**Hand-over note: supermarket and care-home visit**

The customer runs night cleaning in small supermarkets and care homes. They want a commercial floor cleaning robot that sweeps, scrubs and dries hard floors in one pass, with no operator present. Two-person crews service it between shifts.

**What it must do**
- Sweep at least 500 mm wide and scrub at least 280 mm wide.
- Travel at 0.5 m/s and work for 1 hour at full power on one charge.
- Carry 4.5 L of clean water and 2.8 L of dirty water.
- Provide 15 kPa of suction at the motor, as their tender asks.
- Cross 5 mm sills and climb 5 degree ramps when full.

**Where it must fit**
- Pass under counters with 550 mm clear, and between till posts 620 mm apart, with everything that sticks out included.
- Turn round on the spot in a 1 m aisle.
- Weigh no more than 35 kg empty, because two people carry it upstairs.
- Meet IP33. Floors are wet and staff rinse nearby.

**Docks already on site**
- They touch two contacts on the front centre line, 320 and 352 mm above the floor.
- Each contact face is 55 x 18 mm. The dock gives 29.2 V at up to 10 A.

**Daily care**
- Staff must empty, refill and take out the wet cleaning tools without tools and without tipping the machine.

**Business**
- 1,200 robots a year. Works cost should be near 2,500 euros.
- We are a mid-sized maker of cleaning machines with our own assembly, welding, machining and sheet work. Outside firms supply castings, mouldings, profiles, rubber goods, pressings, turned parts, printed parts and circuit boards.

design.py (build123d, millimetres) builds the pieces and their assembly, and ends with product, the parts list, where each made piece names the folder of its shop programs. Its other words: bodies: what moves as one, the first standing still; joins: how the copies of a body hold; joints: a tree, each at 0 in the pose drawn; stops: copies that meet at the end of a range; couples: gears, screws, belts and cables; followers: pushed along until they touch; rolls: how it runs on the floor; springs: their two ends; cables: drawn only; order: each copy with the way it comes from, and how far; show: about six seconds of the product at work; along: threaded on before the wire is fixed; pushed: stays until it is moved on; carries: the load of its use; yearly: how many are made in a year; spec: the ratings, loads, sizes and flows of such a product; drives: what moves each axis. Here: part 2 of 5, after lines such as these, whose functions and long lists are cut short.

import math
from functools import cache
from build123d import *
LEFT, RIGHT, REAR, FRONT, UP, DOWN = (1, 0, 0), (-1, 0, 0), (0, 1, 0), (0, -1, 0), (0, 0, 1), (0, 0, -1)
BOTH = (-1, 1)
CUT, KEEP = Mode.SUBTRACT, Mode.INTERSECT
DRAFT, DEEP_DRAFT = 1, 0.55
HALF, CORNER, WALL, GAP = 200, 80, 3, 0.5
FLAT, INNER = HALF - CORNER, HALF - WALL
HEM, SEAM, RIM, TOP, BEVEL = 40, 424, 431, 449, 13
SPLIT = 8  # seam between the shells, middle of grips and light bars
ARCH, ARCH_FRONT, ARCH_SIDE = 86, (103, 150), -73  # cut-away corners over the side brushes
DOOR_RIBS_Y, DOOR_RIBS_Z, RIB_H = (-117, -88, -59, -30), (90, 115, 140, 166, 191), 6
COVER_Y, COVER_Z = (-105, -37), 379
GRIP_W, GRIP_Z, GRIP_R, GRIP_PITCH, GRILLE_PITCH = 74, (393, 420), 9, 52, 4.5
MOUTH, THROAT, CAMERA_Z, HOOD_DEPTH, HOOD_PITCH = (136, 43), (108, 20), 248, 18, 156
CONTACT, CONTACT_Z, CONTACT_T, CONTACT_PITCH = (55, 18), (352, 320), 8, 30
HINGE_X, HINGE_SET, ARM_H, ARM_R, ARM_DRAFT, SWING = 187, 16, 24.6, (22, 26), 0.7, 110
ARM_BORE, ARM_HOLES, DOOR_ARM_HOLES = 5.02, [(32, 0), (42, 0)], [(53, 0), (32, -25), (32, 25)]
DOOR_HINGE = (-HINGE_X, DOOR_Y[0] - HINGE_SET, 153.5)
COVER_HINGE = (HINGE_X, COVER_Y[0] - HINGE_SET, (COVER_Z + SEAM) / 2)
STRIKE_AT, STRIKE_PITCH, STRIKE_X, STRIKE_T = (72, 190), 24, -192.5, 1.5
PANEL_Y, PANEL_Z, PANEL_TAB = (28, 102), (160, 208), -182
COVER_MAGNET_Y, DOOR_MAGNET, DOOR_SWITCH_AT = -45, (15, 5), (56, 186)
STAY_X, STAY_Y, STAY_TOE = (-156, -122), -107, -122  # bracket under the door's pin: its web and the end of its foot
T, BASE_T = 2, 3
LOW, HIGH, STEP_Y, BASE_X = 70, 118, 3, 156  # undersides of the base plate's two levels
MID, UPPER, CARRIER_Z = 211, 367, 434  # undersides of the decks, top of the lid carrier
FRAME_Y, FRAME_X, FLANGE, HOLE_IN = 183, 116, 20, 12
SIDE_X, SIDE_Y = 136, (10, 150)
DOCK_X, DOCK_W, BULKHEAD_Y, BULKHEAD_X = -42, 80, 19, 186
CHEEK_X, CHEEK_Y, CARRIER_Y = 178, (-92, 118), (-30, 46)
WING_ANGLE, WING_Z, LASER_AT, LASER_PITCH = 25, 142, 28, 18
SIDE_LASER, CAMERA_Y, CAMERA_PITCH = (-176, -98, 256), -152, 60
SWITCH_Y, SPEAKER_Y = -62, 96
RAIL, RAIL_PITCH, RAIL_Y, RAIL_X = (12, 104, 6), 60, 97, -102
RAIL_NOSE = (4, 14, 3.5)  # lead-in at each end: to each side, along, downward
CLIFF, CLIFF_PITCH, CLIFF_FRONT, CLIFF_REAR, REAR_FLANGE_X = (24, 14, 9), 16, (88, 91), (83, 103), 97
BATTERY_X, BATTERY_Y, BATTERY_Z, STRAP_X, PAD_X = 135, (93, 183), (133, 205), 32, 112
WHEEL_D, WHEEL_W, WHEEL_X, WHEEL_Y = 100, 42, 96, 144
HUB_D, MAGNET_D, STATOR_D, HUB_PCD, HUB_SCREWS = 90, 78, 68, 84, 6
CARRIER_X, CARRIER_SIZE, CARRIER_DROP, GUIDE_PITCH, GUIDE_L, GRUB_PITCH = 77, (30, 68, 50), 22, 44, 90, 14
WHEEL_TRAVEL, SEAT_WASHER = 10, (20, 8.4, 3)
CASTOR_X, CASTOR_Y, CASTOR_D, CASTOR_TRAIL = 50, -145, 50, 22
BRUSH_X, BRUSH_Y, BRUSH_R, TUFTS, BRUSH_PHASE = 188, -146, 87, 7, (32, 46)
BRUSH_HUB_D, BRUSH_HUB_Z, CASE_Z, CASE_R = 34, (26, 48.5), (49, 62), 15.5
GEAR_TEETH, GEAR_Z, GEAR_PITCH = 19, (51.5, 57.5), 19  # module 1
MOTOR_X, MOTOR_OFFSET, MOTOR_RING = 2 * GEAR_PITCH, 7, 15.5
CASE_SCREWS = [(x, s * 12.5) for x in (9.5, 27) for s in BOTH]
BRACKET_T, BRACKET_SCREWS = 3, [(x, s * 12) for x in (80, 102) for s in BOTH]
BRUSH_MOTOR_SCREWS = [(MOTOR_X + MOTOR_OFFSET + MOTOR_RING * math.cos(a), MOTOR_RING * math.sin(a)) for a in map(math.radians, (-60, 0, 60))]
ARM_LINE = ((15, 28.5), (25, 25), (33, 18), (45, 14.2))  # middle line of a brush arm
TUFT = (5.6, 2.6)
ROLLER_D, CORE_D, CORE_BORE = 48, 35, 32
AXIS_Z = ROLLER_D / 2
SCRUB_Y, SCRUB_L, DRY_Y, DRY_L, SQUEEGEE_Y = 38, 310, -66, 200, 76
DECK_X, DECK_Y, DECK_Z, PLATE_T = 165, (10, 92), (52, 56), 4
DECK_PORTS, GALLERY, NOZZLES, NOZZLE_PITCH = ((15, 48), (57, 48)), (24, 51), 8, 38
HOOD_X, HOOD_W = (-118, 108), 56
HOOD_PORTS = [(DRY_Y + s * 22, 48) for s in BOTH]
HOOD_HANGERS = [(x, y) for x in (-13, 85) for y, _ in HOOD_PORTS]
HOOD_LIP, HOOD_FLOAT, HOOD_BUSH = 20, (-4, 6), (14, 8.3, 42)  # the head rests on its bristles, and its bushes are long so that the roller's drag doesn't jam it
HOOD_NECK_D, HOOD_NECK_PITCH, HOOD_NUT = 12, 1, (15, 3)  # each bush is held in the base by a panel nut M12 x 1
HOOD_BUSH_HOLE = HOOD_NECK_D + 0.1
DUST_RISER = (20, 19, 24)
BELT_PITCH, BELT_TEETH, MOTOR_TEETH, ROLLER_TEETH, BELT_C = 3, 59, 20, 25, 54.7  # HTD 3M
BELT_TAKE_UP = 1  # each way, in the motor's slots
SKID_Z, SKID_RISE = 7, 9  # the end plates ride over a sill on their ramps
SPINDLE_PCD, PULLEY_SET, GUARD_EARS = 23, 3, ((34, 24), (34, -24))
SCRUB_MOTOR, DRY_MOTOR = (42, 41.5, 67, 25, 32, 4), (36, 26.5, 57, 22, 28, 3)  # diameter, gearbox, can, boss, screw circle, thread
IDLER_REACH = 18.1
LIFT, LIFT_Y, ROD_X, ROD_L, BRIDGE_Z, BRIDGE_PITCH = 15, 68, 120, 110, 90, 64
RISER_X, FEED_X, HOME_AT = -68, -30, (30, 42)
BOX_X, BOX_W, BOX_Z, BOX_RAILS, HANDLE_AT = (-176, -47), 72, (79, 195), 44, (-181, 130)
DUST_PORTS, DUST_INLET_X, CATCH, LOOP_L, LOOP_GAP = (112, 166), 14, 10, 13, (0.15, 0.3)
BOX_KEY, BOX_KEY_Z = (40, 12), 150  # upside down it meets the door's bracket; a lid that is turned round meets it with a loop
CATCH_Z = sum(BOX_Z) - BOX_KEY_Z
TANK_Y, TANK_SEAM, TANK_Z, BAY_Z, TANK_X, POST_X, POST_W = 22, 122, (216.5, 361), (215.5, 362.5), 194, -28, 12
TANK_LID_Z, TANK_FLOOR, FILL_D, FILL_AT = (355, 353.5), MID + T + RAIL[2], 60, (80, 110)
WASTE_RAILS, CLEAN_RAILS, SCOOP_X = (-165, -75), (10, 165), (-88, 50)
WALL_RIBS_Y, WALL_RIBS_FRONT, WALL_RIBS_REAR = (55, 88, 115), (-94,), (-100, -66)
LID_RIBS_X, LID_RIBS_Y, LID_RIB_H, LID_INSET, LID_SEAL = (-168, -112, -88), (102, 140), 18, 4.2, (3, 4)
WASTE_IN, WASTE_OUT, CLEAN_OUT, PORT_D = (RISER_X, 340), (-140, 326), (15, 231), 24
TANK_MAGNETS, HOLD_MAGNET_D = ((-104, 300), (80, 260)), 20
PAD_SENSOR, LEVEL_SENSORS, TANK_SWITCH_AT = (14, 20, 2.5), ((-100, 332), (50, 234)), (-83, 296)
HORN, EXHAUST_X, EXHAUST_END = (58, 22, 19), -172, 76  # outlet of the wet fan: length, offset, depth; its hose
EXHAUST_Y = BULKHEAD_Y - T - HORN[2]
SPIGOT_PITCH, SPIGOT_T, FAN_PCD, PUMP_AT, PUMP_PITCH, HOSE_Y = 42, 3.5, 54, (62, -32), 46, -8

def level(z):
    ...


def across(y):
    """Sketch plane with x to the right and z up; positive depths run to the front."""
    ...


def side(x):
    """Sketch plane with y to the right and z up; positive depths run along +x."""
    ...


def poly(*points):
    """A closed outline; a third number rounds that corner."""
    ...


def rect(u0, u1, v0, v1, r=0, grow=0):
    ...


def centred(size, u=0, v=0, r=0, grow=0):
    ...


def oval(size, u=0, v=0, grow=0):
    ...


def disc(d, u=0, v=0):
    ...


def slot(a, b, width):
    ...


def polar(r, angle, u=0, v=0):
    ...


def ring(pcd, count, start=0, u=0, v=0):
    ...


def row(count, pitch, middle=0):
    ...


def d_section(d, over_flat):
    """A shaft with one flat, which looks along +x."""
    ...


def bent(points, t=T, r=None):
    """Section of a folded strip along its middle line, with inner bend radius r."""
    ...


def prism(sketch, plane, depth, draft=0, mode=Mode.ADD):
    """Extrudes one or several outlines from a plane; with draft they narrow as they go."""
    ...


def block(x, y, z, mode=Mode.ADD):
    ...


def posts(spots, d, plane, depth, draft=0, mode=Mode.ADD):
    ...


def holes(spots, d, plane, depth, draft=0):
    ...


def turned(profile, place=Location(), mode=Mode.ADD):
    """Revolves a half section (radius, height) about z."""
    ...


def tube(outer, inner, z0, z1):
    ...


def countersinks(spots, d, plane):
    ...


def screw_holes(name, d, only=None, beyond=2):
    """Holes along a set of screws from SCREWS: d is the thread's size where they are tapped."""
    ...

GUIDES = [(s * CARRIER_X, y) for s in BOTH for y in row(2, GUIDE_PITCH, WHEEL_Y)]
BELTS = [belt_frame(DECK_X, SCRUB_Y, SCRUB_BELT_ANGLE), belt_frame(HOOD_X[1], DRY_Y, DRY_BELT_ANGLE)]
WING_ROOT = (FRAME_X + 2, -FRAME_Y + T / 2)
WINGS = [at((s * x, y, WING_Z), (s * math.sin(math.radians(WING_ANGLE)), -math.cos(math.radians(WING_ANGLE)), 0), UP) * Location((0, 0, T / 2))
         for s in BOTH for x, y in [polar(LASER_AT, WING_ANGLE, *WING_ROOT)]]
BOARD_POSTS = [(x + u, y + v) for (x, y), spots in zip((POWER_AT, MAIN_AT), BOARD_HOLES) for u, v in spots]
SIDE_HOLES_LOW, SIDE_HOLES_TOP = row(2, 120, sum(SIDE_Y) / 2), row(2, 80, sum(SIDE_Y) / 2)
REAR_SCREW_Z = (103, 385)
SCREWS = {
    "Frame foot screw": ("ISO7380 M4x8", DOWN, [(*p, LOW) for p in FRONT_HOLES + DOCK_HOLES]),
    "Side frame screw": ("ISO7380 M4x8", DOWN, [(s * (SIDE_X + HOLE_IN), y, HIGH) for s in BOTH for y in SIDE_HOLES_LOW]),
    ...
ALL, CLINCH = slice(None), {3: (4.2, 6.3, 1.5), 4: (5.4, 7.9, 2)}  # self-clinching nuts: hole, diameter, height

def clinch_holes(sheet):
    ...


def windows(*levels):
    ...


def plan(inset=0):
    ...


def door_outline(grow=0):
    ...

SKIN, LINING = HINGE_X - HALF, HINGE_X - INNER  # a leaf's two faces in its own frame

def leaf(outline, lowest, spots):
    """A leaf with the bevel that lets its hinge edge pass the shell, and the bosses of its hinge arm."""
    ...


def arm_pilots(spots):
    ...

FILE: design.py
def make_service_door():
    shift = Location((-DOOR_HINGE[1], -DOOR_HINGE[2], 0))
    (y0, *_, y1), (z0, *_, z1) = DOOR_RIBS_Y, DOOR_RIBS_Z
    strike = [(y - DOOR_HINGE[1], STRIKE_AT[1] - DOOR_HINGE[2]) for y in row(2, STRIKE_PITCH, STRIKE_AT[0])]
    with BuildPart() as door:
        leaf(shift * door_outline(-GAP), ARCH - DOOR_HINGE[2], DOOR_ARM_HOLES)
        prism([shift * rect(y, y, z0, z1, grow=0.9) for y in DOOR_RIBS_Y] + [shift * rect(y0, y1, z, z, grow=0.9) for z in DOOR_RIBS_Z], side(LINING), RIB_H, DRAFT)
        prism([rect(*(y - DOOR_HINGE[1] for y in DOOR_RIBS_Y[:2]), z - 0.9, z + 0.9) for _, z in DOOR_ARM_HOLES[1:]], side(LINING), RIB_H - 1, DRAFT)  # ties of the bosses
        arm_pilots(DOOR_ARM_HOLES)
        posts(strike, 6, side(LINING), 3)
        prism(slot(*strike, 1.8), side(LINING), 3)
        holes(strike, 2, side(LINING + 3), -4.8)
    return door.part


def make_switch_cover():
    y0, y1 = (y - COVER_HINGE[1] for y in COVER_Y)
    half, reach = (SEAM - COVER_Z) / 2 - GAP, HINGE_X - CHEEK_X
    magnet = [(COVER_MAGNET_Y - COVER_HINGE[1], 0)]
    with BuildPart() as cover:
        leaf(rect(y0 + GAP, y1 - GAP, -half, half, 1), -HALF, ARM_HOLES)
        arm_pilots(ARM_HOLES)
        prism(centred((5, 11), y1, 0, 1), side(SKIN), WALL, mode=CUT)  # finger notch
        prism([centred((18, 1.8), ARM_HOLES[0][0] + 3, z) for z in row(2, 18)], side(LINING), RIB_H, DRAFT)
        posts(magnet, 9.6, side(LINING), reach - LINING, DRAFT)
        holes(magnet, 6.1, side(reach), -3)
        holes(magnet, 5, side(reach), LINING - reach, DRAFT)
    return cover.part


ARM_FOOT = LINING + RIB_H


def swan_neck(spots):
    """About the pin on z; its foot lies on the leaf's ribs."""
    inner, outer = ARM_R
    with BuildSketch() as neck:
        Circle(outer)
        Circle(inner, mode=CUT)
        add(rect(ARM_FOOT, outer, -2, outer), mode=KEEP)
        add([rect(0, inner + 2, -2, 2), disc(9.4), rect(ARM_FOOT, ARM_FOOT + 3, inner + 2, max(spots)[0] + 5)])
    with BuildPart() as arm:
        for way in BOTH:
            prism(neck.face(), level(0), way * ARM_H / 2, ARM_DRAFT)
        with BuildSketch(level(-1)):  # rib round the neck
            Circle(outer + 2.5)
            Circle(outer - 1, mode=CUT)
            add(rect(ARM_FOOT + 2, outer + 3, -2, outer + 3), mode=KEEP)
        extrude(amount=2)
        holes([(0, 0)], ARM_BORE, level(-ARM_H / 2), ARM_H)
    return arm.part


def make_hinge_arm():
    with BuildPart() as arm:
        add(swan_neck(ARM_HOLES))
        holes(ARM_HOLES, 3.2, side(ARM_FOOT), 3)
    return arm.part


def door_arm_blank():
    with BuildPart() as arm:
        add(swan_neck(DOOR_ARM_HOLES))
        for y, z in DOOR_ARM_HOLES[1:]:
            prism(rect(ARM_FOOT, ARM_FOOT + 3, y - 5, y + 7), level(0), z + math.copysign(5, z), ARM_DRAFT)  # cross bar of the foot
            prism([Location((0, 0, 0), angle) * centred((3.2, 2), ARM_R[1] + 0.6) for angle in (10, 35, 60)], level(0), math.copysign(ARM_H / 2, z), ARM_DRAFT)
    return arm.part


def make_door_arm():
    with BuildPart() as arm:
        add(door_arm_blank())
        holes(DOOR_ARM_HOLES, 3.2, side(ARM_FOOT), 3)
    return arm.part


def make_door_strike():
    with BuildPart() as strike:
        with BuildSketch():
            SlotOverall(STRIKE_PITCH + 12, 11)
        extrude(amount=-STRIKE_T)
        holes(ring(STRIKE_PITCH, 2), 2.8, level(0), -STRIKE_T)
        countersinks(ring(STRIKE_PITCH, 2), 5, level(0))
    return strike.part


def make_magnet_panel():
    spots, depth = [(y, z) for _, y, z in SCREWS["Magnet panel screw"][2]], PANEL_TAB - STRIKE_X
    with BuildPart() as panel:
        prism(rect(*PANEL_Y, *PANEL_Z, r=6), side(STRIKE_X), 2.5)
        posts(spots, 6.4, side(STRIKE_X + 2.5), depth - 2.5, DRAFT)
        holes(spots, 2.4, side(PANEL_TAB), 2 - depth, 0.6)
        posts([STRIKE_AT], DOOR_MAGNET[0] + 3, side(STRIKE_X + 2.5), 2)
        holes([STRIKE_AT], DOOR_MAGNET[0] + 0.1, side(STRIKE_X + 1.5), 3)
    return panel.part


# ---------------------------------------------------------------- tanks and dust box
def tank_bounds(hand, inset, front):
    """The share of the body's plan that the waste (-1) or clean (1) tank takes."""
    inner, outer, neck = POST_X + hand * (POST_W / 2 + GAP + inset), hand * (HALF - inset), hand * (TANK_X - inset)
    step = TANK_SEAM + GAP + inset
    x = hand * (FLAT + math.sqrt((CORNER - inset) ** 2 - (step - FLAT) ** 2))
    return poly((inner, front), (neck, front), (neck, step), (x + hand, step), (outer + hand, HALF + 1), (inner, HALF + 1))


def tank_outline(hand, inset=0, front=TANK_Y):
    """Plan of a tank at its rim."""
    with BuildSketch() as outline:
        add(plan(inset))
        add(tank_bounds(hand, inset, front), mode=KEEP)
    return outline.face()


def tank_room(hand, mode=Mode.ADD):
    top, seat = TANK_Z[1], TANK_LID_Z[hand > 0]
    prism(tank_outline(hand, 2, TANK_Y + 2), level(top), seat - top, 0.5, mode)
    prism(tank_outline(hand, 3 + (top - seat) * math.tan(math.radians(0.5)), TANK_Y + 3), level(seat), TANK_FLOOR + 2.5 - seat, 0.5, mode)


def wall_ribs():
    """They stiffen the waste tank against the suction and carry its lid."""
    inner, root, tip, half = POST_X - POST_W / 2 - GAP, 1.5, 12, 1.8
    ribs = [rect(x + way * root, x + way * tip, y - half, y + half) for x, way in ((-TANK_X, 1), (inner, -1)) for y in WALL_RIBS_Y]
    ribs += [rect(x - half, x + half, y + way * root, y + way * tip) for y, way, xs in ((TANK_Y, 1, WALL_RIBS_FRONT), (HALF, -1, WALL_RIBS_REAR)) for x in xs]
    prism(ribs, level(TANK_FLOOR + 2.5), TANK_LID_Z[0] - TANK_FLOOR - 2.5, 0.5)


def tank(hand):
    (z0, z1), index = TANK_Z, hand > 0
    floor = (z1 - z0) * math.tan(math.radians(0.5))
    scoop = SCOOP_X[index]
    with BuildPart() as tub:
        prism(tank_outline(hand, 0, TANK_Y - 3), level(z1), z0 - z1, 0.5)
        block((-HALF, HALF), (0, TANK_Y), TANK_Z, CUT)
        tank_room(hand, CUT)
        if hand < 0:
            wall_ribs()
        prism(poly((TANK_SEAM, z1 - 9), (TANK_SEAM + GAP, z1 - 9), (TANK_SEAM + GAP, z1, 6.5), (TANK_SEAM + 9, z1), (TANK_SEAM + 9, z1 + 1), (TANK_SEAM, z1 + 1)), side(hand * (TANK_X + 0.2)), hand * 7, mode=CUT)
        # underside with guide ribs, and a scoop for the fingers
        prism(tank_outline(hand, 2.5 + floor, 0), level(z0), TANK_FLOOR - z0, mode=CUT)
        rails = (WASTE_RAILS, CLEAN_RAILS)[index]
        prism([rect(x, x + way * 2, TANK_Y, RAIL_Y + RAIL[1] / 2) for rail, way in zip(rails, (1, -1)) for x in [rail + way * (RAIL[0] / 2 + 0.3)]], level(z0), TANK_FLOOR - z0)
        prism(rect(*row(2, 65, scoop), HALF - 30, HALF - 2.5, 3), level(TANK_FLOOR), 40, DRAFT)
        prism(rect(*row(2, 60, scoop), HALF - 27.5, HALF - 4, 1.5), level(z0), 40.5, DRAFT, CUT)
        prism(rect(*row(2, 56, scoop), HALF - 6, HALF + 3), level(z0), 22, DRAFT, CUT)
        posts([TANK_MAGNETS[index]], HOLD_MAGNET_D + 3.4, across(TANK_Y), 1.5)  # seat of the magnet
        holes([TANK_MAGNETS[index]], HOLD_MAGNET_D + 0.2, across(TANK_Y), 1.5)
        for spot, d in ([(WASTE_IN, PORT_D), (WASTE_OUT, PORT_D)], [(CLEAN_OUT, 16)])[index]:
            holes([spot], d, across(TANK_Y), -5)
    return tub.part


def make_waste_tank():
    return tank(-1)


def make_clean_tank():
    return tank(1)


def waste_lid_outline(inset=0):
    return tank_outline(-1, LID_INSET + inset, TANK_Y + LID_INSET + inset)


def waste_lid_form(inset, z, depth, draft):
    with BuildPart() as form:
        prism(plan(LID_INSET + inset), level(z), depth, draft)
        prism(tank_bounds(-1, LID_INSET + inset, TANK_Y + LID_INSET + inset), level(z), depth, draft, KEEP)
    return form.part


def make_waste_tank_lid():
    """It lifts off for emptying and cleaning; its seal grips the wall. The ribs bear the suction and keep the spray from the level sensor."""
    top, seat = TANK_Z[1], TANK_LID_Z[0]
    grip = sum(LID_RIBS_X[:2]) / 2, sum(LID_RIBS_Y) / 2
    with BuildPart() as ribs:
        prism([centred((2, 2 * HALF), x) for x in LID_RIBS_X] + [centred((2 * HALF, 2), 0, y) for y in LID_RIBS_Y], level(top - 3), -LID_RIB_H, 0.6)
        add(waste_lid_form(0.8, top - 3, -LID_RIB_H, DRAFT), mode=KEEP)
    with BuildPart() as lid:
        add(waste_lid_form(0, top, seat - top, 0.5))
        add(waste_lid_form(2.2, seat, top - 3 - seat, DRAFT), mode=CUT)
        add(ribs.part)
        prism(centred((46, 30), *grip, 6), level(top - 3), -12, DRAFT)  # sunk grip with a bar
        prism([centred((19, 25), x, grip[1], 3.5) for x in row(2, 22, grip[0])], level(top), -12.5, DRAFT, CUT)
    return lid.part


def make_clean_tank_lid():
    seat = TANK_LID_Z[1]
    with BuildPart() as lid:
        prism(tank_outline(1, 2.2, TANK_Y + 2.2), level(seat), 2.5)
        prism([centred((100, 1.5), FILL_AT[0], y) for y in (50, 70, 150)], level(seat + 2.5), 3)
        holes([FILL_AT], FILL_D, level(seat), 2.5)
        holes([(FILL_AT[0], 60)], 2, level(seat), 2.5)  # air follows the water out
    return lid.part


def make_tank_cap():
    r = FILL_D / 2 + 0.2
    with BuildPart() as cap:
        turned([(0, 2), (r + 5, 2), (r + 5, 0), (r, 0), (r, -3), (r - 1, -6), (r - 2.5, -6), (r - 2.8, 0), (0, 0)])
        prism(oval((30, 3)), level(2), 3, 2)  # grip
    return cap.part


def box_outline(grow=0):
    return rect(*row(2, BOX_W, DRY_Y), *BOX_Z, r=5, grow=grow)


def make_dust_box():
    (x0, x1), (px, pz) = BOX_X, HANDLE_AT
    with BuildPart() as box:
        prism(rect(*row(2, BOX_W, DRY_Y), BOX_Z[0] - 8, BOX_Z[1], r=5), side(x1), x0 - x1, 0.5)
        block((x0, x1), (-HALF, 0), (0, BOX_Z[0]), CUT)
        prism(box_outline(-2.2), side(x1), x0 - x1 + 2.5, 0.5, CUT)
        for s in BOTH:  # guide ribs beside the rails
            y = DRY_Y + s * ((BOX_RAILS - RAIL[0]) / 2 - 0.3)
            block((x0, x1), (y, y - s * 2), (BOX_Z[0] - 3, BOX_Z[0]))
        prism([centred((2.2, CATCH), y, CATCH_Z) for y in row(2, BOX_W, DRY_Y)], side(x1), -CATCH, DRAFT)  # catches of the lid
        prism(centred((BOX_KEY[1] + 1.5, 2.4), DRY_Y + (BOX_W + BOX_KEY[1] - 1.5) / 2, BOX_KEY_Z), side(x1), -BOX_KEY[0], 0.6)
        prism([centred((3.4, 9), DRY_Y + s * 5, pz, 1) for s in BOTH], side(x0), px - x0 - 4.5, DRAFT)
        prism(centred((12, 2), DRY_Y, pz - 32), side(x0), px - x0 + 2.2)  # rest of the handle
        prism(centred((42, 22), DRY_Y, 170, 2), side(x0), 1, mode=CUT)
        posts([(DRY_Y + s * 10, 168) for s in BOTH], 5, side(x0 + 1), -1)
        posts([(DRY_Y, 147)], 9, side(x0), -1)
        holes([(DRY_Y, 147)], 4, side(x0), -1)
        holes([HANDLE_AT], 2.6, across(DRY_Y + 10), 20)
    return box.part


def make_dust_box_lid():
    x1 = BOX_X[1]
    with BuildPart() as lid:
        prism(box_outline(), side(x1), 2)
        prism(box_outline(-2.4), side(x1), -3)
        prism(box_outline(-4), side(x1), -3, mode=CUT)
        for s in BOTH:  # loops that spring over the box's catches
            root, tip = LOOP_GAP
            loop = [(2, 0), (0, 0), (0, root), (-LOOP_L, tip), (-LOOP_L - 3, 1.2), (-LOOP_L - 3, 1.7), (2, 1.8)]
            prism(poly(*[(x1 + x, DRY_Y + s * (BOX_W / 2 + y)) for x, y in loop]), level(CATCH_Z - 9), 18)
            prism(rect(x1 - CATCH - 0.2, x1, DRY_Y + s * BOX_W / 2, DRY_Y + s * BOX_W), level(CATCH_Z - CATCH / 2 - 0.3), CATCH + 0.6, mode=CUT)
        posts([(DRY_Y, DUST_PORTS[0])], PORT_D + 3.4, side(x1), -19, 0.5)
        holes([(DRY_Y, z) for z in DUST_PORTS], PORT_D, side(x1 + 2), -21, 0.5)
    return lid.part


def make_box_handle():
    """The pin runs along y through the origin."""
    with BuildPart() as handle:
        with BuildSketch(side(0)):
            add([centred((46, 24), 0, -22, 5), rect(-3, 3, -11, 3)])
            add(centred((38, 16), 0, -22, 2), mode=CUT)
        extrude(amount=2.2, both=True)
        holes([(0, 0)], 2.7, across(5), 10)
    return handle.part


# ---------------------------------------------------------------- frame: folded steel
def make_base_plate():
    t, deck = BASE_T, level(LOW)
    low, high, depth = LOW + t / 2, HIGH + t / 2, HIGH + t - LOW
    with BuildPart() as base:
        prism(bent([(-FRAME_Y, low), (STEP_Y + t / 2, low), (STEP_Y + t / 2, high), (FRAME_Y - 7, high)], t), side(-BASE_X), 2 * BASE_X)
        prism(bent([(FRAME_Y - 8, high), (FRAME_Y - t / 2, high), (FRAME_Y - t / 2, REAR_SCREW_Z[0] - 10)], t), side(-REAR_FLANGE_X), 2 * REAR_FLANGE_X)
        prism([rect(s * (FRAME_X + 2), s * HALF, -HALF, BRUSH_Y + 24, 6) for s in BOTH], deck, t, mode=CUT)  # room for the brush motors
        holes([(s * CASTOR_X, CASTOR_Y) for s in BOTH] + [HOME_AT], 8.4, deck, depth)
        holes(GUIDES, 8.1, deck, depth)
        holes([(DUST_INLET_X, DRY_Y)], 26, deck, t)
        holes(HOOD_HANGERS, HOOD_BUSH_HOLE, deck, t)
        holes([(RISER_X, SQUEEGEE_Y), (0, LIFT_Y)], 22.2, deck, depth)
        holes([(s * ROD_X, SQUEEGEE_Y) for s in BOTH] + [(x, LIFT_Y) for x in row(2, BRIDGE_PITCH)], 9, deck, depth)
        holes([(s * CARRIER_X, WHEEL_Y) for s in BOTH], 6.4, deck, depth)
        # ways of the cables and the water tube
        holes([(FEED_X, GALLERY[0])], 14, deck, depth)
        windows(LOW, HIGH)
        for name in ("Frame foot screw", "Side frame screw", "Door bracket screw"):
            screw_holes(name, 4.5)
        clinch_holes("Base plate-1")
        for name in ("Box rail screw", "Ball bush screw", "Riser spigot screw", "Base spigot screw"):
            screw_holes(name, 3)
        for name in ("Lift motor screw", "Rear cliff screw"):
            screw_holes(name, 3.4)
    return base.part


def make_side_frame():
    x, z0, z1 = SIDE_X + T / 2, HIGH + BASE_T + T / 2, MID - T / 2
    middle, length = sum(SIDE_Y) / 2, SIDE_Y[1] - SIDE_Y[0]
    with BuildPart() as frame:
        prism(bent([(SIDE_X + FLANGE, z0), (x, z0), (x, z1), (SIDE_X + FLANGE, z1)]), across(length / 2), length)
        holes([(SIDE_X + HOLE_IN, y - middle) for y in SIDE_HOLES_LOW], CLINCH[4][0], level(z0 - T), 2 * T)
        holes([(SIDE_X + HOLE_IN, y - middle) for y in SIDE_HOLES_TOP], CLINCH[4][0], level(z1 - T), 2 * T)
    return frame.part


def make_dust_dock():
    x, z0, z1 = DOCK_X + T / 2, LOW + BASE_T + T / 2, MID - T / 2
    with BuildPart() as dock:
        prism(bent([(DOCK_X + FLANGE, z0), (x, z0), (x, z1), (DOCK_X + FLANGE, z1)]), across(DRY_Y + DOCK_W / 2), DOCK_W)
        holes([(DRY_Y, z) for z in DUST_PORTS], PORT_D, side(DOCK_X), T)
        clinch_holes("Dust dock-1")
        screw_holes("Dry fan screw", 4.5)
    return dock.part


def make_front_frame():
    y, z0, z1 = -FRAME_Y + T / 2, LOW + BASE_T + T / 2, UPPER - T / 2
    with BuildPart() as frame:
        prism(bent([(FLANGE - FRAME_Y, z0), (y, z0), (y, z1), (FLANGE - FRAME_Y, z1)]), side(-FRAME_X), 2 * FRAME_X)
        for s in BOTH:  # wings of the corner lasers
            prism(bent([(s * u, v) for u, v in ((FRAME_X - 2, y), WING_ROOT, polar(LASER_AT + 16, WING_ANGLE, *WING_ROOT))]), level(WING_Z - 14), 28)
        for wing in WINGS:
            holes([(0, 0)], 8, Plane(wing), -T)
        prism([centred((128, 38), 0, CAMERA_Z, 8), centred((56, 52), 0, sum(CONTACT_Z) / 2 - 4, 8), centred((120, 60), 0, 150, 10)], across(-FRAME_Y), -T, mode=CUT)
        clinch_holes("Front frame-1")
        screw_holes("Mid deck front screw", 4.5)
        for name in ("Right laser screw", "Left laser screw", "Front cliff screw"):
            screw_holes(name, 3.4)
    return frame.part


def deck_outline():
    """A deck's plan: it keeps clear of the shells and of the bends at front and rear."""
    with BuildSketch() as outline:
        add(plan(8))
        Rectangle(2 * HALF, 2 * (FRAME_Y - 8), mode=KEEP)
    return outline.face()


def make_mid_deck():
    z, (lx, ly, lz) = MID + T / 2, SIDE_LASER
    with BuildPart() as deck:
        prism([deck_outline()], level(MID), T)
        prism([disc(10, *DOOR_HINGE[:2])], level(MID), T)
        # reliefs beside the tabs
        prism([rect(-45, 45, -HALF, CAMERA_Y + 6), rect(-HALF, lx + 6, ly - 19, ly + 19), rect(-HALF, PANEL_TAB + 6, PANEL_Y[0] + 2, PANEL_Y[1] + 2)], level(MID), T, mode=CUT)
        prism(bent([(CAMERA_Y + 8, z), (CAMERA_Y + T / 2, z), (CAMERA_Y + T / 2, CAMERA_Z + 14)]), side(-42), 84)
        prism(bent([(lx + 8, z), (lx + T / 2, z), (lx + T / 2, lz + 14)]), across(ly + 16), 32)
        prism(bent([(PANEL_TAB + 8, z), (PANEL_TAB + T / 2, z), (PANEL_TAB + T / 2, 190)]), across(PANEL_Y[1] - 1), PANEL_Y[1] - PANEL_Y[0] - 6)
        for x in (-92, 48):
            prism(bent([(10 - FRAME_Y, z), (T * 1.5 - FRAME_Y, z), (T * 1.5 - FRAME_Y, MID + T - FLANGE)]), side(x), 44)
        windows(MID)
        holes([(RISER_X, HOSE_Y)], 36, level(MID), T)
        holes([(EXHAUST_X, EXHAUST_Y)], 30, level(MID), T)
        holes([PUMP_AT], 30, level(MID), T)
        holes([DOOR_HINGE[:2]], 4.3, level(MID), T)
        holes([(0, CAMERA_Z)], 12, across(CAMERA_Y), -T)
        holes([(ly, lz)], 8, side(lx), T)
        for name, d in (("Mid deck screw", 4.5), ("Bulkhead screw", 4.5), ("Camera screw", 3.4), ("Side laser screw", 3.4), ("Magnet panel screw", 3.4)):
            screw_holes(name, d)
        clinch_holes("Mid deck-1")
    return deck.part


def make_bulkhead():
    y, z0, z1 = BULKHEAD_Y - T / 2, MID + T * 1.5, UPPER - T / 2
    with BuildPart() as wall:
        prism(bent([(BULKHEAD_Y - FLANGE, z0), (y, z0), (y, z1), (BULKHEAD_Y - FLANGE, z1)]), side(-BULKHEAD_X), 2 * BULKHEAD_X)
        for span in (row(2, 44, RISER_X), (-BULKHEAD_X, EXHAUST_X + 24)):  # ways of the hoses
            block(span, (BULKHEAD_Y - FLANGE, BULKHEAD_Y), (MID, MID + 10), CUT)
        holes([*LEVEL_SENSORS, TANK_SWITCH_AT], 4, across(BULKHEAD_Y), T)
        holes([WASTE_IN, WASTE_OUT], PORT_D, across(BULKHEAD_Y), T)
        holes([CLEAN_OUT], 12.2, across(BULKHEAD_Y), T)
        clinch_holes("Bulkhead-1")
        screw_holes("Wet fan screw", 4.5)
    return wall.part


def make_upper_deck():
    z, (y0, y1), switch_z = UPPER + T / 2, CHEEK_Y, COVER_HINGE[2]
    ears = [(s * COVER_HINGE[0], COVER_HINGE[1]) for s in BOTH]
    with BuildPart() as deck:
        prism(deck_outline(), level(UPPER), T)
        prism([rect(s * (CHEEK_X - 6), s * HALF, y0 - 3, y1 + 3) for s in BOTH], level(UPPER), T, mode=CUT)
        for s in BOTH:
            prism(bent([(s * (CHEEK_X - 8), z), (s * (CHEEK_X - T / 2), z), (s * (CHEEK_X - T / 2), GRIP_Z[1])]), across(y1), y1 - y0)
            prism(bent([(FRAME_Y - 10, z), (FRAME_Y - T / 2, z), (FRAME_Y - T / 2, REAR_SCREW_Z[1] + 10)]), side(s * 80 - 15), 30)
        windows(UPPER)
        holes(ears, 4.3, level(UPPER), T)
        holes(BOARD_POSTS, 4.2, level(UPPER), T)
        # vents behind the grips, the switches and the speaker
        prism(centred((38, 16), SPLIT, sum(GRIP_Z) / 2, 3), side(-HALF), 2 * HALF, mode=CUT)
        prism(centred((12.9, 19.2), SWITCH_Y, switch_z), side(CHEEK_X), -T, mode=CUT)
        holes([(SWITCH_Y, switch_z)], 16.2, side(-CHEEK_X), T)
        holes([(SPEAKER_Y, switch_z - 3)], 28, side(-CHEEK_X), T)
        for name in ("Upper deck screw", "Right grip screw", "Left grip screw"):
            screw_holes(name, 4.5)
        clinch_holes("Upper deck-1")
    return deck.part


def make_door_bracket():
    """It holds the lower end of the door's pin and carries the door's weight."""
    (x0, x1), (px, py, pz), t = STAY_X, DOOR_HINGE, BASE_T
    foot, top = LOW + 1.5 * t, pz - ARM_H / 2 - 0.1 - t / 2
    with BuildSketch() as outline:
        add([poly((x0, STAY_Y + t), (x1, STAY_Y + t), (x1, STAY_TOE - 1), (px + 1, py - 4), (px - 1, py + 4), (x0, STAY_TOE - 1)), disc(10, px, py)])
    with BuildPart() as bracket:
        prism(bent([(STAY_TOE, foot), (STAY_Y, foot), (STAY_Y, top), (py - 6, top)], t), side(-HALF), HALF + x1)
        prism(outline.face(), level(LOW), MID - LOW, mode=KEEP)
        holes([(px, py)], 5.1, level(top - t), 2 * t)
        screw_holes("Door bracket screw", 4)
    return bracket.part


def make_lid_carrier():
    """The four screws of the grips hold it, so the lid lifts off the boards with both shells in place."""
    x, z, (y0, y1) = CHEEK_X - T * 1.5, CARRIER_Z - T / 2, CARRIER_Y
    with BuildPart() as carrier:
        prism(bent([(-x, GRIP_Z[0] - 3), (-x, z), (x, z), (x, GRIP_Z[0] - 3)]), across(y1), y1 - y0)
        prism(centred((38, 16), SPLIT, sum(GRIP_Z) / 2, 3), side(-HALF), 2 * HALF, mode=CUT)
        holes([(0, 0)], 14, level(CARRIER_Z), -T)
        clinch_holes("Lid carrier-1")
        for name in ("Lid screw", "Lidar screw"):
            screw_holes(name, 3.4)
    return carrier.part


STRAP_W, STRAP_FOOT, STRAP_TOP = 16, HIGH + BASE_T + T / 2, BATTERY_Z[1] + T / 2
STRAP_LINE = [(BATTERY_Y[0] - FLANGE + 1, STRAP_FOOT), (BATTERY_Y[0] - T / 2, STRAP_FOOT), (BATTERY_Y[0] - T / 2, STRAP_TOP), (sum(BATTERY_Y) / 2, STRAP_TOP)]


def make_battery_strap():
    with BuildPart() as strap:
        prism(bent(STRAP_LINE), side(-STRAP_W / 2), STRAP_W)
        holes([(0, BATTERY_Y[0] - HOLE_IN)], 4.5, level(STRAP_FOOT - T), 2 * T)
    return strap.part


def make_battery_clamp():
    """With it off, the battery slides out to the rear."""
    with BuildPart() as clamp:
        prism(rect(-STRAP_X - 9, STRAP_X + 9, REAR_SCREW_Z[0] - 9, sum(BATTERY_Z) / 2 + 10, 6), across(BATTERY_Y[1]), -T)
        screw_holes("Battery clamp screw", 4.5)
    return clamp.part


def make_battery_pad():
    with BuildPart() as pad:
        with BuildSketch():
            RectangleRounded(36, 76, 4)
        extrude(amount=BATTERY_Z[0] - HIGH - BASE_T)
    return pad.part


def make_rail():
    spots, (w, end), height, (aside, run, drop) = [(0, y) for y in row(2, RAIL_PITCH)], (v / 2 for v in RAIL[:2]), RAIL[2], RAIL_NOSE
    half = [(w - aside, -end), (w, run - end), (w, end - run), (w - aside, end)]
    with BuildPart() as rail:
        prism(poly(*half, *[(-x, y) for x, y in half[::-1]]), level(0), height, DRAFT)
        prism([poly((s * end, height - drop), (s * end, height), (s * (end - run), height)) for s in BOTH], side(-w), 2 * w, mode=CUT)
        prism(centred((2 * w - 4.4, RAIL_PITCH - 8), r=1), level(0), height - 2.2, DRAFT, CUT)
        prism([centred((5.6, 8), 0, s * (RAIL_PITCH / 2 + 8), 1) for s in BOTH], level(0), 3, DRAFT, CUT)
        holes(spots, 3.4, level(0), height)
        countersinks(spots, 6.8, level(height))
    return rail.part


# ---------------------------------------------------------------- drive wheel: z runs outward from the cover's face
COVER_T, INNER_BEARING_Z, OUTER_BEARING_Z, STACK_Z = 4, 5, 33, (8, 30)
TIGHT, SLIDING = 0.005, 0.006  # off the radius of a bearing's housing, N7, and of its shaft, g6
END_FLOAT = 0.6  # the standing ring of the hub's bearing floats on the axle, against a wave spring
AXLE_BORE, AXLE_FLAT, AXLE_FLAT_Z, AXLE_PORT_Z = 7, 6, (-34, -6), 15.5
AXLE = [(AXLE_BORE / 2, -34), (6.5, -34), (6.99, -33.5), (6.99, -4), (7.2, -4), (7.5, -3.5), (7.5, 12), (9.4, 12), (9.4, 19), (8.02, 19), (8.02, 29.3), (7.7, 30),
        (7.7, OUTER_BEARING_Z - END_FLOAT), (6 - SLIDING, OUTER_BEARING_Z - END_FLOAT), (6 - SLIDING, 38.4), (5.5, 38.9), (0, 38.9), (0, 20.1), (AXLE_BORE / 2, 18)]
HUB_OUTSIDE = [(HUB_D / 2, COVER_T), (HUB_D / 2, WHEEL_W - 0.5), (HUB_D / 2 - 0.5, WHEEL_W)]

HUB_INSIDE = [(MAGNET_D / 2 + 0.5, COVER_T), (MAGNET_D / 2, COVER_T + 0.5), (MAGNET_D / 2, STACK_Z[1]), (36, STACK_Z[1]), (36, OUTER_BEARING_Z + 1), (12.4, OUTER_BEARING_Z + 1),
              (12 - TIGHT, OUTER_BEARING_Z + 1.4), (12 - TIGHT, OUTER_BEARING_Z + 6), (10, OUTER_BEARING_Z + 6), (10, 40), (0, 40)]
COVER_OUTSIDE = [(17, 12), (17, 6), (MAGNET_D / 2 - 0.5, 6), (MAGNET_D / 2 - 0.02, 5.5), (MAGNET_D / 2 - 0.02, COVER_T), (HUB_D / 2, COVER_T), (HUB_D / 2, 0)]
COVER_INSIDE = [(14.4, 12), (14 - TIGHT, 11.6), (14 - TIGHT, INNER_BEARING_Z), (12, INNER_BEARING_Z), (12, 0)]


def blind_tap(spots, d, pitch, plane, depth):
    """Tapped holes into the plane's back, drilled three pitches deeper than the thread."""
    r, core, end = d / 2, (d - pitch) / 2, depth + 3 * pitch
    for u, v in spots:
        turned([(0, 0), (r, 0), (r, -depth), (core, -depth), (core, -end), (0, -end - 0.6 * core)], plane.location * Location((u, v, 0)), CUT)


def make_wheel_axle():
    with BuildPart() as axle:
        turned(AXLE)
        block((AXLE_FLAT, 10), (-10, 10), AXLE_FLAT_Z, CUT)
        holes([(0, AXLE_PORT_Z)], 5, side(0), 10)  # way of the motor's leads
    return axle.part


def make_wheel_hub():
    with BuildPart() as hub:
        turned(HUB_OUTSIDE + [(0, WHEEL_W)] + HUB_INSIDE[::-1])
        blind_tap(ring(HUB_PCD, HUB_SCREWS), 3, 0.5, Plane((0, 0, COVER_T), LEFT, DOWN), 7.5)
    return hub.part


def make_hub_cover():
    with BuildPart() as cover:
        turned(COVER_OUTSIDE + COVER_INSIDE[::-1])
        holes(ring(HUB_PCD, HUB_SCREWS), 3.4, level(0), 2 * COVER_T)
    return cover.part


def make_tyre():
    r, middle, half = WHEEL_D / 2, (WHEEL_W + COVER_T) / 2, (WHEEL_W - COVER_T) / 2
    with BuildPart() as tyre:
        turned([(HUB_D / 2 + 0.02, COVER_T), (r - 0.4, COVER_T, 2), (r, middle - 2), (r, middle + 2), (r - 0.4, WHEEL_W, 2), (HUB_D / 2 + 0.02, WHEEL_W)])
        for z, way, start in ((COVER_T, 1, 0), (WHEEL_W, -1, 7.5)):  # tread
            prism([Location((0, 0, 0), start + 15 * k) * centred((4, 3), r) for k in range(24)], level(z), way * (half - 4), mode=CUT)
    return tyre.part


def make_wheel_carrier():
    w, l, h = CARRIER_SIZE
    with BuildPart() as carrier:
        with BuildSketch(level(-CARRIER_DROP)):
            RectangleRounded(w, l, 4)
        extrude(amount=h)
        holes([(0, 0)], 14, side(-w / 2), w)
        holes([(0, y) for y in row(2, GUIDE_PITCH)], 14, level(-CARRIER_DROP), h)
        holes([(x, 0) for x in row(2, GRUB_PITCH)], 6, level(-CARRIER_DROP), CARRIER_DROP)
    return carrier.part


CARRIER_TOP, WHEEL_DROOP = WHEEL_D / 2 - CARRIER_DROP + CARRIER_SIZE[2], SEAT_WASHER[2]
# The four wheel springs carry the rear axle's load at the height drawn, so each wheel can drop into a hollow
WHEEL_SPRING = dict(wire=1.6, outer=15, active_coils=9, free_length=49, fitted_length=HIGH - SEAT_WASHER[2] - CARRIER_TOP)
LIFT_SPRING = dict(wire=0.9, outer=12, active_coils=14, free_length=72, fitted_length=HIGH - DECK_Z[1] - 10)


def sleeve(outer, inner, length):
    with BuildPart() as part:
        with BuildSketch():
            Circle(outer / 2)
            Circle(inner / 2, mode=CUT)
        extrude(amount=length)
    return part.part


def coil(wire, outer, fitted_length, **_):
    return sleeve(outer, outer - 2 * wire, fitted_length)


def make_wheel_spring():
    return coil(**WHEEL_SPRING)


def make_lift_spring():
    return coil(**LIFT_SPRING)


# ---------------------------------------------------------------- side brush: the brush turns about z, the motor stands toward +x
BUSH_Z, BRUSH_TIP_Z, GEAR_FLAT, BRUSH_FLAT, BRUSH_FLAT_Z, BRUSH_GROOVE = 39.4, 21, 2.5, 1.5, 38, (23.8, 26.4)
CLIP_Z, CLIP_GROOVE = GEAR_Z[1] + 0.1, 0.75  # for E-clips to DIN 6799
BRUSH_SHAFT = [(0, BRUSH_TIP_Z), (2.2, BRUSH_TIP_Z), (2.98, BRUSH_TIP_Z + 1.5), (2.98, BRUSH_GROOVE[0]), (2.4, BRUSH_GROOVE[0]), (2.4, BRUSH_GROOVE[1]), (2.98, BRUSH_GROOVE[1]),
               (2.98, CLIP_Z), (2, CLIP_Z), (2, CLIP_Z + CLIP_GROOVE), (2.98, CLIP_Z + CLIP_GROOVE), (2.98, CASE_Z[1] - 0.8), (2.5, CASE_Z[1] - 0.3), (0, CASE_Z[1] - 0.3)]


def gear(bore, hub=0):
    """Spur gear of module 1, 20 degrees, with 0.2 of backlash in a pair."""
    pitch = GEAR_TEETH / 2
    base, tip, root = pitch * math.cos(math.radians(20)), pitch + 1, pitch - 1.25
    involute = lambda r: math.tan(math.acos(base / r)) - math.acos(base / r)
    flank = [(r, math.degrees((math.pi / 2 - 0.1) / GEAR_TEETH + involute(pitch) - involute(r))) for r in (base, (base + tip) / 2, tip)]
    edges = []
    for k in range(GEAR_TEETH):
        turn, step = 360 * k / GEAR_TEETH, 360 / GEAR_TEETH
        up, down = [polar(r, turn - a) for r, a in flank], [polar(r, turn + a) for r, a in flank[::-1]]
        gap = polar(root, turn + flank[0][1]), polar(root, turn + step - flank[0][1]), polar(base, turn + step - flank[0][1])
        edges += [Edge.make_three_point_arc(*up), Edge.make_line(up[-1], down[0]), Edge.make_three_point_arc(*down)]
        edges += [Edge.make_line(a, b) for a, b in zip((down[-1], *gap), gap)]
    with BuildPart() as wheel:
        prism(Face(Wire(edges)), level(0), GEAR_Z[1] - GEAR_Z[0])
        turned([(4.8, 2.2), (6.5, 2.2), (6.6, 6), (4.7, 6)], mode=CUT)
        if hub:
            posts([(0, 0)], 9.2, level(GEAR_Z[1] - GEAR_Z[0]), hub, DRAFT)
        prism(bore, level(0), GEAR_Z[1] - GEAR_Z[0] + hub, 0.6 if hub else 0, CUT)
    return wheel.part


def make_brush_gear():
    return gear(d_section(5.9, 5.42))


def make_idler_gear():
    return gear(disc(6.25), CASE_Z[1] - GEAR_Z[1] - 0.3)


def make_gear_case():
    (z0, z1), floor = CASE_Z, CASE_Z[0] + 2
    with BuildPart() as case:
        prism(slot((0, 0), (MOTOR_X, 0), 2 * CASE_R), level(z1), z0 - z1, DRAFT)
        prism(slot((0, 0), (MOTOR_X, 0), 2 * CASE_R - 4), level(z1), floor - z1, DRAFT, CUT)
        posts([(0, 0)], 14, level(z0), BUSH_Z - z0, DRAFT)
        posts(CASE_SCREWS, 5.6, level(floor), z1 - floor, 0.5)
        holes(CASE_SCREWS, 2.45, level(z1), -9.5, 0.6)
        posts([(GEAR_PITCH, 0)], 8, level(floor), GEAR_Z[0] - floor - 0.1)
        posts([(GEAR_PITCH, 0)], 6, level(floor), z1 - floor, 0.6)
        holes([(GEAR_PITCH, 0)], 2.6, level(z1), floor - z1, 0.6)
        holes([(MOTOR_X, 0)], 10.1, level(z0), floor - z0)
        for z in (BUSH_Z, floor):
            holes([(0, 0)], 10.04, level(z), (BUSH_Z + floor) / 2 - z, 0.55)
    return case.part


def make_brush_bracket():
    end = BRACKET_SCREWS[-1][0] + 8
    with BuildPart() as bracket:
        with BuildSketch(level(CASE_Z[1])):
            Circle(CASE_R)
            add(poly((0, -CASE_R), (MOTOR_X, -CASE_R), (MOTOR_X + 8, -20, 6), (end, -20, 4), (end, 20, 4), (MOTOR_X + 8, 20, 6), (MOTOR_X, CASE_R), (0, CASE_R)))
        extrude(amount=BRACKET_T)
        holes([(MOTOR_X, 0)], 12.3, level(CASE_Z[1]), BRACKET_T)
        holes(CASE_SCREWS + BRUSH_MOTOR_SCREWS, 3.2, level(CASE_Z[1]), BRACKET_T)
        holes(BRACKET_SCREWS, 4.5, level(CASE_Z[1]), BRACKET_T)
    return bracket.part


def make_brush_shaft():
    with BuildPart() as shaft:
        turned(BRUSH_SHAFT)
        block((GEAR_FLAT, 4), (-4, 4), (GEAR_Z[0], CASE_Z[1]), CUT)
        block((BRUSH_FLAT, 4), (-4, 4), (BRUSH_TIP_Z, BRUSH_FLAT_Z), CUT)
    return shaft.part


def spokes(phase):
    return [Location((0, 0, 0), phase + 360 * k / TUFTS) for k in range(TUFTS)]


def tuft_section():
    (r0, z0), (r1, z1) = ARM_LINE[2:]
    return bent([(r0 + 3, z0 + 3 * (z1 - z0) / (r1 - r0)), (BRUSH_R - 0.4, 1.25)], TUFT[1], 0)


def make_tuft():
    with BuildPart() as tuft:
        prism(tuft_section(), across(TUFT[0] / 2), TUFT[0])
    return tuft.part


def make_brush_hub():
    (z0, z1), r, web = BRUSH_HUB_Z, BRUSH_HUB_D / 2, BRUSH_FLAT_Z - 2
    low, high = BRUSH_GROOVE
    with BuildPart() as flat:
        prism(poly((BRUSH_FLAT + 0.7, low + 0.2), (4, low + 0.2), (4, BRUSH_FLAT_Z), (BRUSH_FLAT + 0.18, BRUSH_FLAT_Z), (BRUSH_FLAT + 0.04, low + 0.9)), across(4), 8)
        posts([(0, 0)], 7.6, level(low), BRUSH_FLAT_Z - low, mode=KEEP)
    with BuildPart() as hub:
        turned([(r, z0), (r, z0 + 4), (r - 0.3, z1), (r - 2.1, z1), (r - 2.5, BRUSH_FLAT_Z), (0, BRUSH_FLAT_Z), (0, low + 0.2), (4.3, low + 0.2), (4.6, web), (r - 2.4, web), (r - 2.1, z0)])
        for spoke in spokes(0):
            plane = Plane(spoke * across(TUFT[0] / 2 + 1.2).location)
            prism(bent([(r - 1.5, ARM_LINE[0][1]), *ARM_LINE[1:]], 4.6, 3), plane, TUFT[0] + 2.4)
            prism(spoke * rect(ARM_LINE[-1][0] - 1, BRUSH_R, -5, 5), level(0), z1, mode=CUT)
            add(spoke * make_tuft(), mode=CUT)
        # flatted bore, whose slit end snaps into the shaft's groove, with a ramp each way
        holes([(0, 0)], 6.28, level(BRUSH_FLAT_Z), high - 0.2 - BRUSH_FLAT_Z, 0.6)
        turned([(0, low), (3.2, low), (2.55, low + 0.65), (2.55, low + 1.1), (3, high - 0.2), (0, high - 0.2)], mode=CUT)
        add(flat.part)
        prism(centred((2.4, 12)), level(low), web - low - 3, DRAFT, CUT)
    return hub.part


# ---------------------------------------------------------------- roller drives: z runs inward from the drive plate
SPINDLE_L, SPINDLE_BEARINGS, SEAL_Z = 18, (-2, 8), 13.5
DOG_Z, BLADE_ROOT, DOG_FLATS, DOG_LAND, DOG_BEVEL = (19, 44), 28, 5, 0.2, 30  # a round pilot, then a blade with a chisel edge
RIDGE_ANGLE, RIDGE_SLOPE = 37, 55  # the four teeth of the socket end in radial ridges, which turn the roller into line
SPINDLE_OUTSIDE = [(14.5, 0), (14.5, SPINDLE_L - 0.5), (14, SPINDLE_L)]
SPINDLE_INSIDE = [(8.4, SPINDLE_L), (8 - TIGHT, SPINDLE_L - 0.4), (8 - TIGHT, SPINDLE_BEARINGS[1]), (7, SPINDLE_BEARINGS[1]), (7, 3), (8 - TIGHT, 3), (8 - TIGHT, 0.3), (8.3, 0)]
PULLEY_FLAT, DOG_FLAT_Z, GUARD_R, GUARD_T = 3, (-26, -8), (15, 20.6), 1.6
DOG = [(0, DOG_FLAT_Z[0]), (3.5, DOG_FLAT_Z[0]), (4, DOG_FLAT_Z[0] + 0.5), (4, SPINDLE_BEARINGS[1] + 5), (5, SPINDLE_BEARINGS[1] + 5), (5, DOG_Z[0]), (8, DOG_Z[0]), (8, DOG_Z[1] - 2), (6, DOG_Z[1]), (0, DOG_Z[1])]
IDLER = [(CORE_BORE / 2 - 0.8, -12), (CORE_BORE / 2 - 0.05, -11), (CORE_BORE / 2 - 0.05, 0), (CORE_D / 2, 0), (CORE_D / 2, 2), (7, 2), (5, 6), (5, IDLER_REACH), (4, IDLER_REACH),
         (4, IDLER_REACH + 7), (3.7, IDLER_REACH + 7.3)]
IDLER_CLIP_Z, BONDED_SEAT = IDLER_REACH + 5.1, 16.03


def make_spindle_housing():
    with BuildPart() as housing:
        turned(SPINDLE_OUTSIDE + SPINDLE_INSIDE)
        blind_tap(ring(SPINDLE_PCD, 3), 3, 0.5, Plane((0, 0, 0), LEFT, DOWN), 7.5)
    return housing.part


def make_dog_shaft():
    with BuildPart() as shaft:
        turned(DOG)
        block((PULLEY_FLAT, 5), (-5, 5), DOG_FLAT_Z, CUT)
        heel = DOG_Z[1] - (DOG_FLATS - DOG_LAND) / 2 / math.tan(math.radians(DOG_BEVEL))
        prism([poly((s * DOG_FLATS / 2, BLADE_ROOT), (s * 10, BLADE_ROOT), (s * 10, DOG_Z[1]), (s * DOG_LAND / 2, DOG_Z[1]), (s * DOG_FLATS / 2, heel)) for s in BOTH], across(10), 20, mode=CUT)
    return shaft.part


def make_drive_plug():
    z0, floor, ridge, r, gap = DOG_Z[0] + 0.5, DOG_Z[1] + 0.5, BLADE_ROOT + 0.5, CORE_BORE / 2 - 0.03, DOG_FLATS / 2 + 0.15
    run = (floor - ridge) / math.tan(math.radians(RIDGE_SLOPE))
    with BuildPart() as tooth:
        prism(rect(gap, 10, gap, 10), level(floor), ridge - floor, 0.5)
        prism(poly((0, ridge), (run, floor), (-run, floor)), Plane(Location((0, 0, 0), RIDGE_ANGLE) * side(0).location), 14, mode=KEEP)
        posts([(0, 0)], 18, level(z0), floor - z0, mode=KEEP)
    with BuildPart() as plug:
        turned([(0, floor + 2), (10.1, floor + 2), (10.35, z0 + 5.5), (r - 2.1, z0 + 2.8), (r - 1.9, z0 + 15), (r - 0.14, z0 + 15), (r, z0), (r - 2.4, z0), (8.2, z0 + 4.2), (8.02, floor), (0, floor)])
        add([Location((0, 0, 0), 90 * k) * tooth.part for k in range(4)])
        holes(ring(13, 4, 45), 2.8, level(floor + 2), -11, DRAFT)
    return plug.part


def make_idler_hub():
    with BuildPart() as hub:
        turned([(0, IDLER[0][1]), *IDLER, (0, IDLER[-1][1])])
        turned(tube(10, 6, IDLER_CLIP_Z, IDLER_CLIP_Z + CLIP_GROOVE), mode=CUT)
    return hub.part


def make_scrub_tube():
    return sleeve(CORE_D, CORE_BORE, SCRUB_L)


def make_dry_tube():
    return sleeve(CORE_D, CORE_BORE, DRY_L)


def stadium(r0, r1, length):
    """Two circles, on the origin and along x, with their tangents."""
    a = 90 - math.degrees(math.asin((r0 - r1) / length))
    small, large = [polar(r0, t) for t in (a, 180, -a)], [polar(r1, t, length) for t in (-a, 0, a)]
    return Face(Wire([Edge.make_three_point_arc(*small), Edge.make_line(small[-1], large[0]), Edge.make_three_point_arc(*large), Edge.make_line(large[-1], small[0])]))


def make_belt_guard():
    with BuildPart() as guard:
        prism(stadium(*(r + GUARD_T for r in GUARD_R), BELT_C), level(0), PULLEY_SET + 21 + GUARD_T, DRAFT)
        prism([slot((u, v * 0.7), (u, v), 9) for u, v in GUARD_EARS], level(0), 2)
        prism(stadium(*GUARD_R, BELT_C), level(0), PULLEY_SET + 21, DRAFT, CUT)
        holes(GUARD_EARS, 3.4, level(0), 2)
    return guard.part


def drive_plate(index, outline, boss, pcd, thread):
    """The motor slides in its slots to tension the belt."""
    face, reach, hole = Plane(BELTS[index]), pcd / 2 + BELT_TAKE_UP, thread + 0.3
    with BuildSketch() as window:
        add([oval((boss + 0.3 + 2 * BELT_TAKE_UP, boss + 0.3), BELT_C), slot((BELT_C - reach, 0), (BELT_C + reach, 0), hole)])
        add(centred((hole + 2 * BELT_TAKE_UP, pcd + hole), BELT_C, 0, hole / 2))
    with BuildPart() as plate:
        prism(outline, side(face.origin.X), -PLATE_T)
        holes([(0, 0)], 16, face, -PLATE_T)
        prism(window.face(), face, -PLATE_T, mode=CUT)
        holes(ring(SPINDLE_PCD, 3), 3.4, face, -PLATE_T)
        holes(GUARD_EARS, 3, face, -PLATE_T)
        holes((DECK_PORTS, HOOD_PORTS)[index], 4.5, side(face.origin.X), -PLATE_T)
        countersinks((DECK_PORTS, HOOD_PORTS)[index], 9, side(face.origin.X))
    return plate.part


def make_wet_drive_plate():
    y0, y1 = DECK_Y
    return drive_plate(0, poly((y0 - 4, SKID_Z + SKID_RISE, 3), (SCRUB_Y - 6, SKID_Z, 10), (y1 - 14, SKID_Z, 10), (y1, SKID_Z + 5, 3), (y1, DECK_Z[1], 4), (SCRUB_Y + 36, 62, 6), (SCRUB_Y + 20, 102, 10), (y0 + 4, 102, 10), (y0 - 4, 76, 10)), *SCRUB_MOTOR[3:])


def make_dry_drive_plate():
    y0, top = DRY_Y - HOOD_W / 2, LOW - HOOD_FLOAT[1] - 1.5
    return drive_plate(1, poly((y0, SKID_Z + SKID_RISE, 3), (DRY_Y - 4, SKID_Z, 10), (-18, SKID_Z, 10), (6, SKID_Z + SKID_RISE, 5), (6, top, 10), (-50, top, 4), (-58, DECK_Z[1], 5), (y0, DECK_Z[1], 4)), *DRY_MOTOR[3:])


# ---------------------------------------------------------------- dry head
def hood_section():
    (y0, y1), (z0, z1) = row(2, HOOD_W, DRY_Y), DECK_Z
    return poly((y0, HOOD_LIP, 1), (y0 + 2.5, HOOD_LIP, 1), (y0 + 2.5, 42, 2), (y0 + 10, 44, 2), (y0 + 10, z0, 2), (y1 - 10, z0, 2), (y1 - 10, 44, 2), (y1 - 2.5, 42, 2), (y1 - 2.5, 21, 1), (y1 - 4, 19.5, 1), (y1 - 4, 9, 1), (y1, 9, 1), (y1, z1, 2), (y0, z1, 2))


def make_dry_hood():
    x0, x1 = HOOD_X
    with BuildPart() as hood:
        prism(hood_section(), side(x0), x1 - x0)
        holes([(DUST_INLET_X, DRY_Y)], DUST_RISER[0] + 0.04, level(DECK_Z[1]), -6)
        for x, way in zip(HOOD_X, (RIGHT, LEFT)):
            for y, z in HOOD_PORTS:
                blind_tap([(0, 0)], 4, 0.7, Plane((x, y, z), z_dir=way), 10)
        holes(HOOD_HANGERS, 4, level(DECK_Z[1]), -15)
        screw_holes("Dry strip screw", 3)
    return hood.part


def hood_bush_profile():
    """The shoulder stands on the base at z = 0; the two ends stop the head."""
    r, bore, neck = HOOD_BUSH[0] / 2, HOOD_BUSH[1] / 2, HOOD_NECK_D / 2
    foot = DECK_Z[1] + HOOD_FLOAT[1] - LOW - BASE_T
    top = foot + HOOD_BUSH[2]
    return [(bore, foot + 0.5), (bore + 0.5, foot), (neck - 0.7, foot), (neck, foot + 0.7), (neck, 0), (r, 0), (r, top - 0.5), (r - 0.5, top), (bore, top)]


def make_hood_bush():
    with BuildPart() as bush:
        turned(hood_bush_profile())
    return bush.part


def make_dust_riser():
    """It slides in the spigot on the base as the head floats."""
    return sleeve(*DUST_RISER)


def make_dust_wiper():
    return sleeve(30, DUST_RISER[0] - 0.4, 1)


def make_dry_idler_plate():
    """Two thumb screws hold it; the roller draws out with it."""
    y0, y1 = row(2, HOOD_W, DRY_Y)
    with BuildPart() as plate:
        prism(poly((y0, SKID_Z + SKID_RISE, 3), (DRY_Y - 4, SKID_Z, 10), (y1 - 14, SKID_Z, 10), (y1, SKID_Z + 5, 3), (y1, DECK_Z[1], 4), (y0, DECK_Z[1], 4)), side(HOOD_X[0]), -PLATE_T)
        holes([(DRY_Y, AXIS_Z)], BONDED_SEAT, side(HOOD_X[0]), -PLATE_T)
        holes(HOOD_PORTS, 4.5, side(HOOD_X[0]), -PLATE_T)
    return plate.part
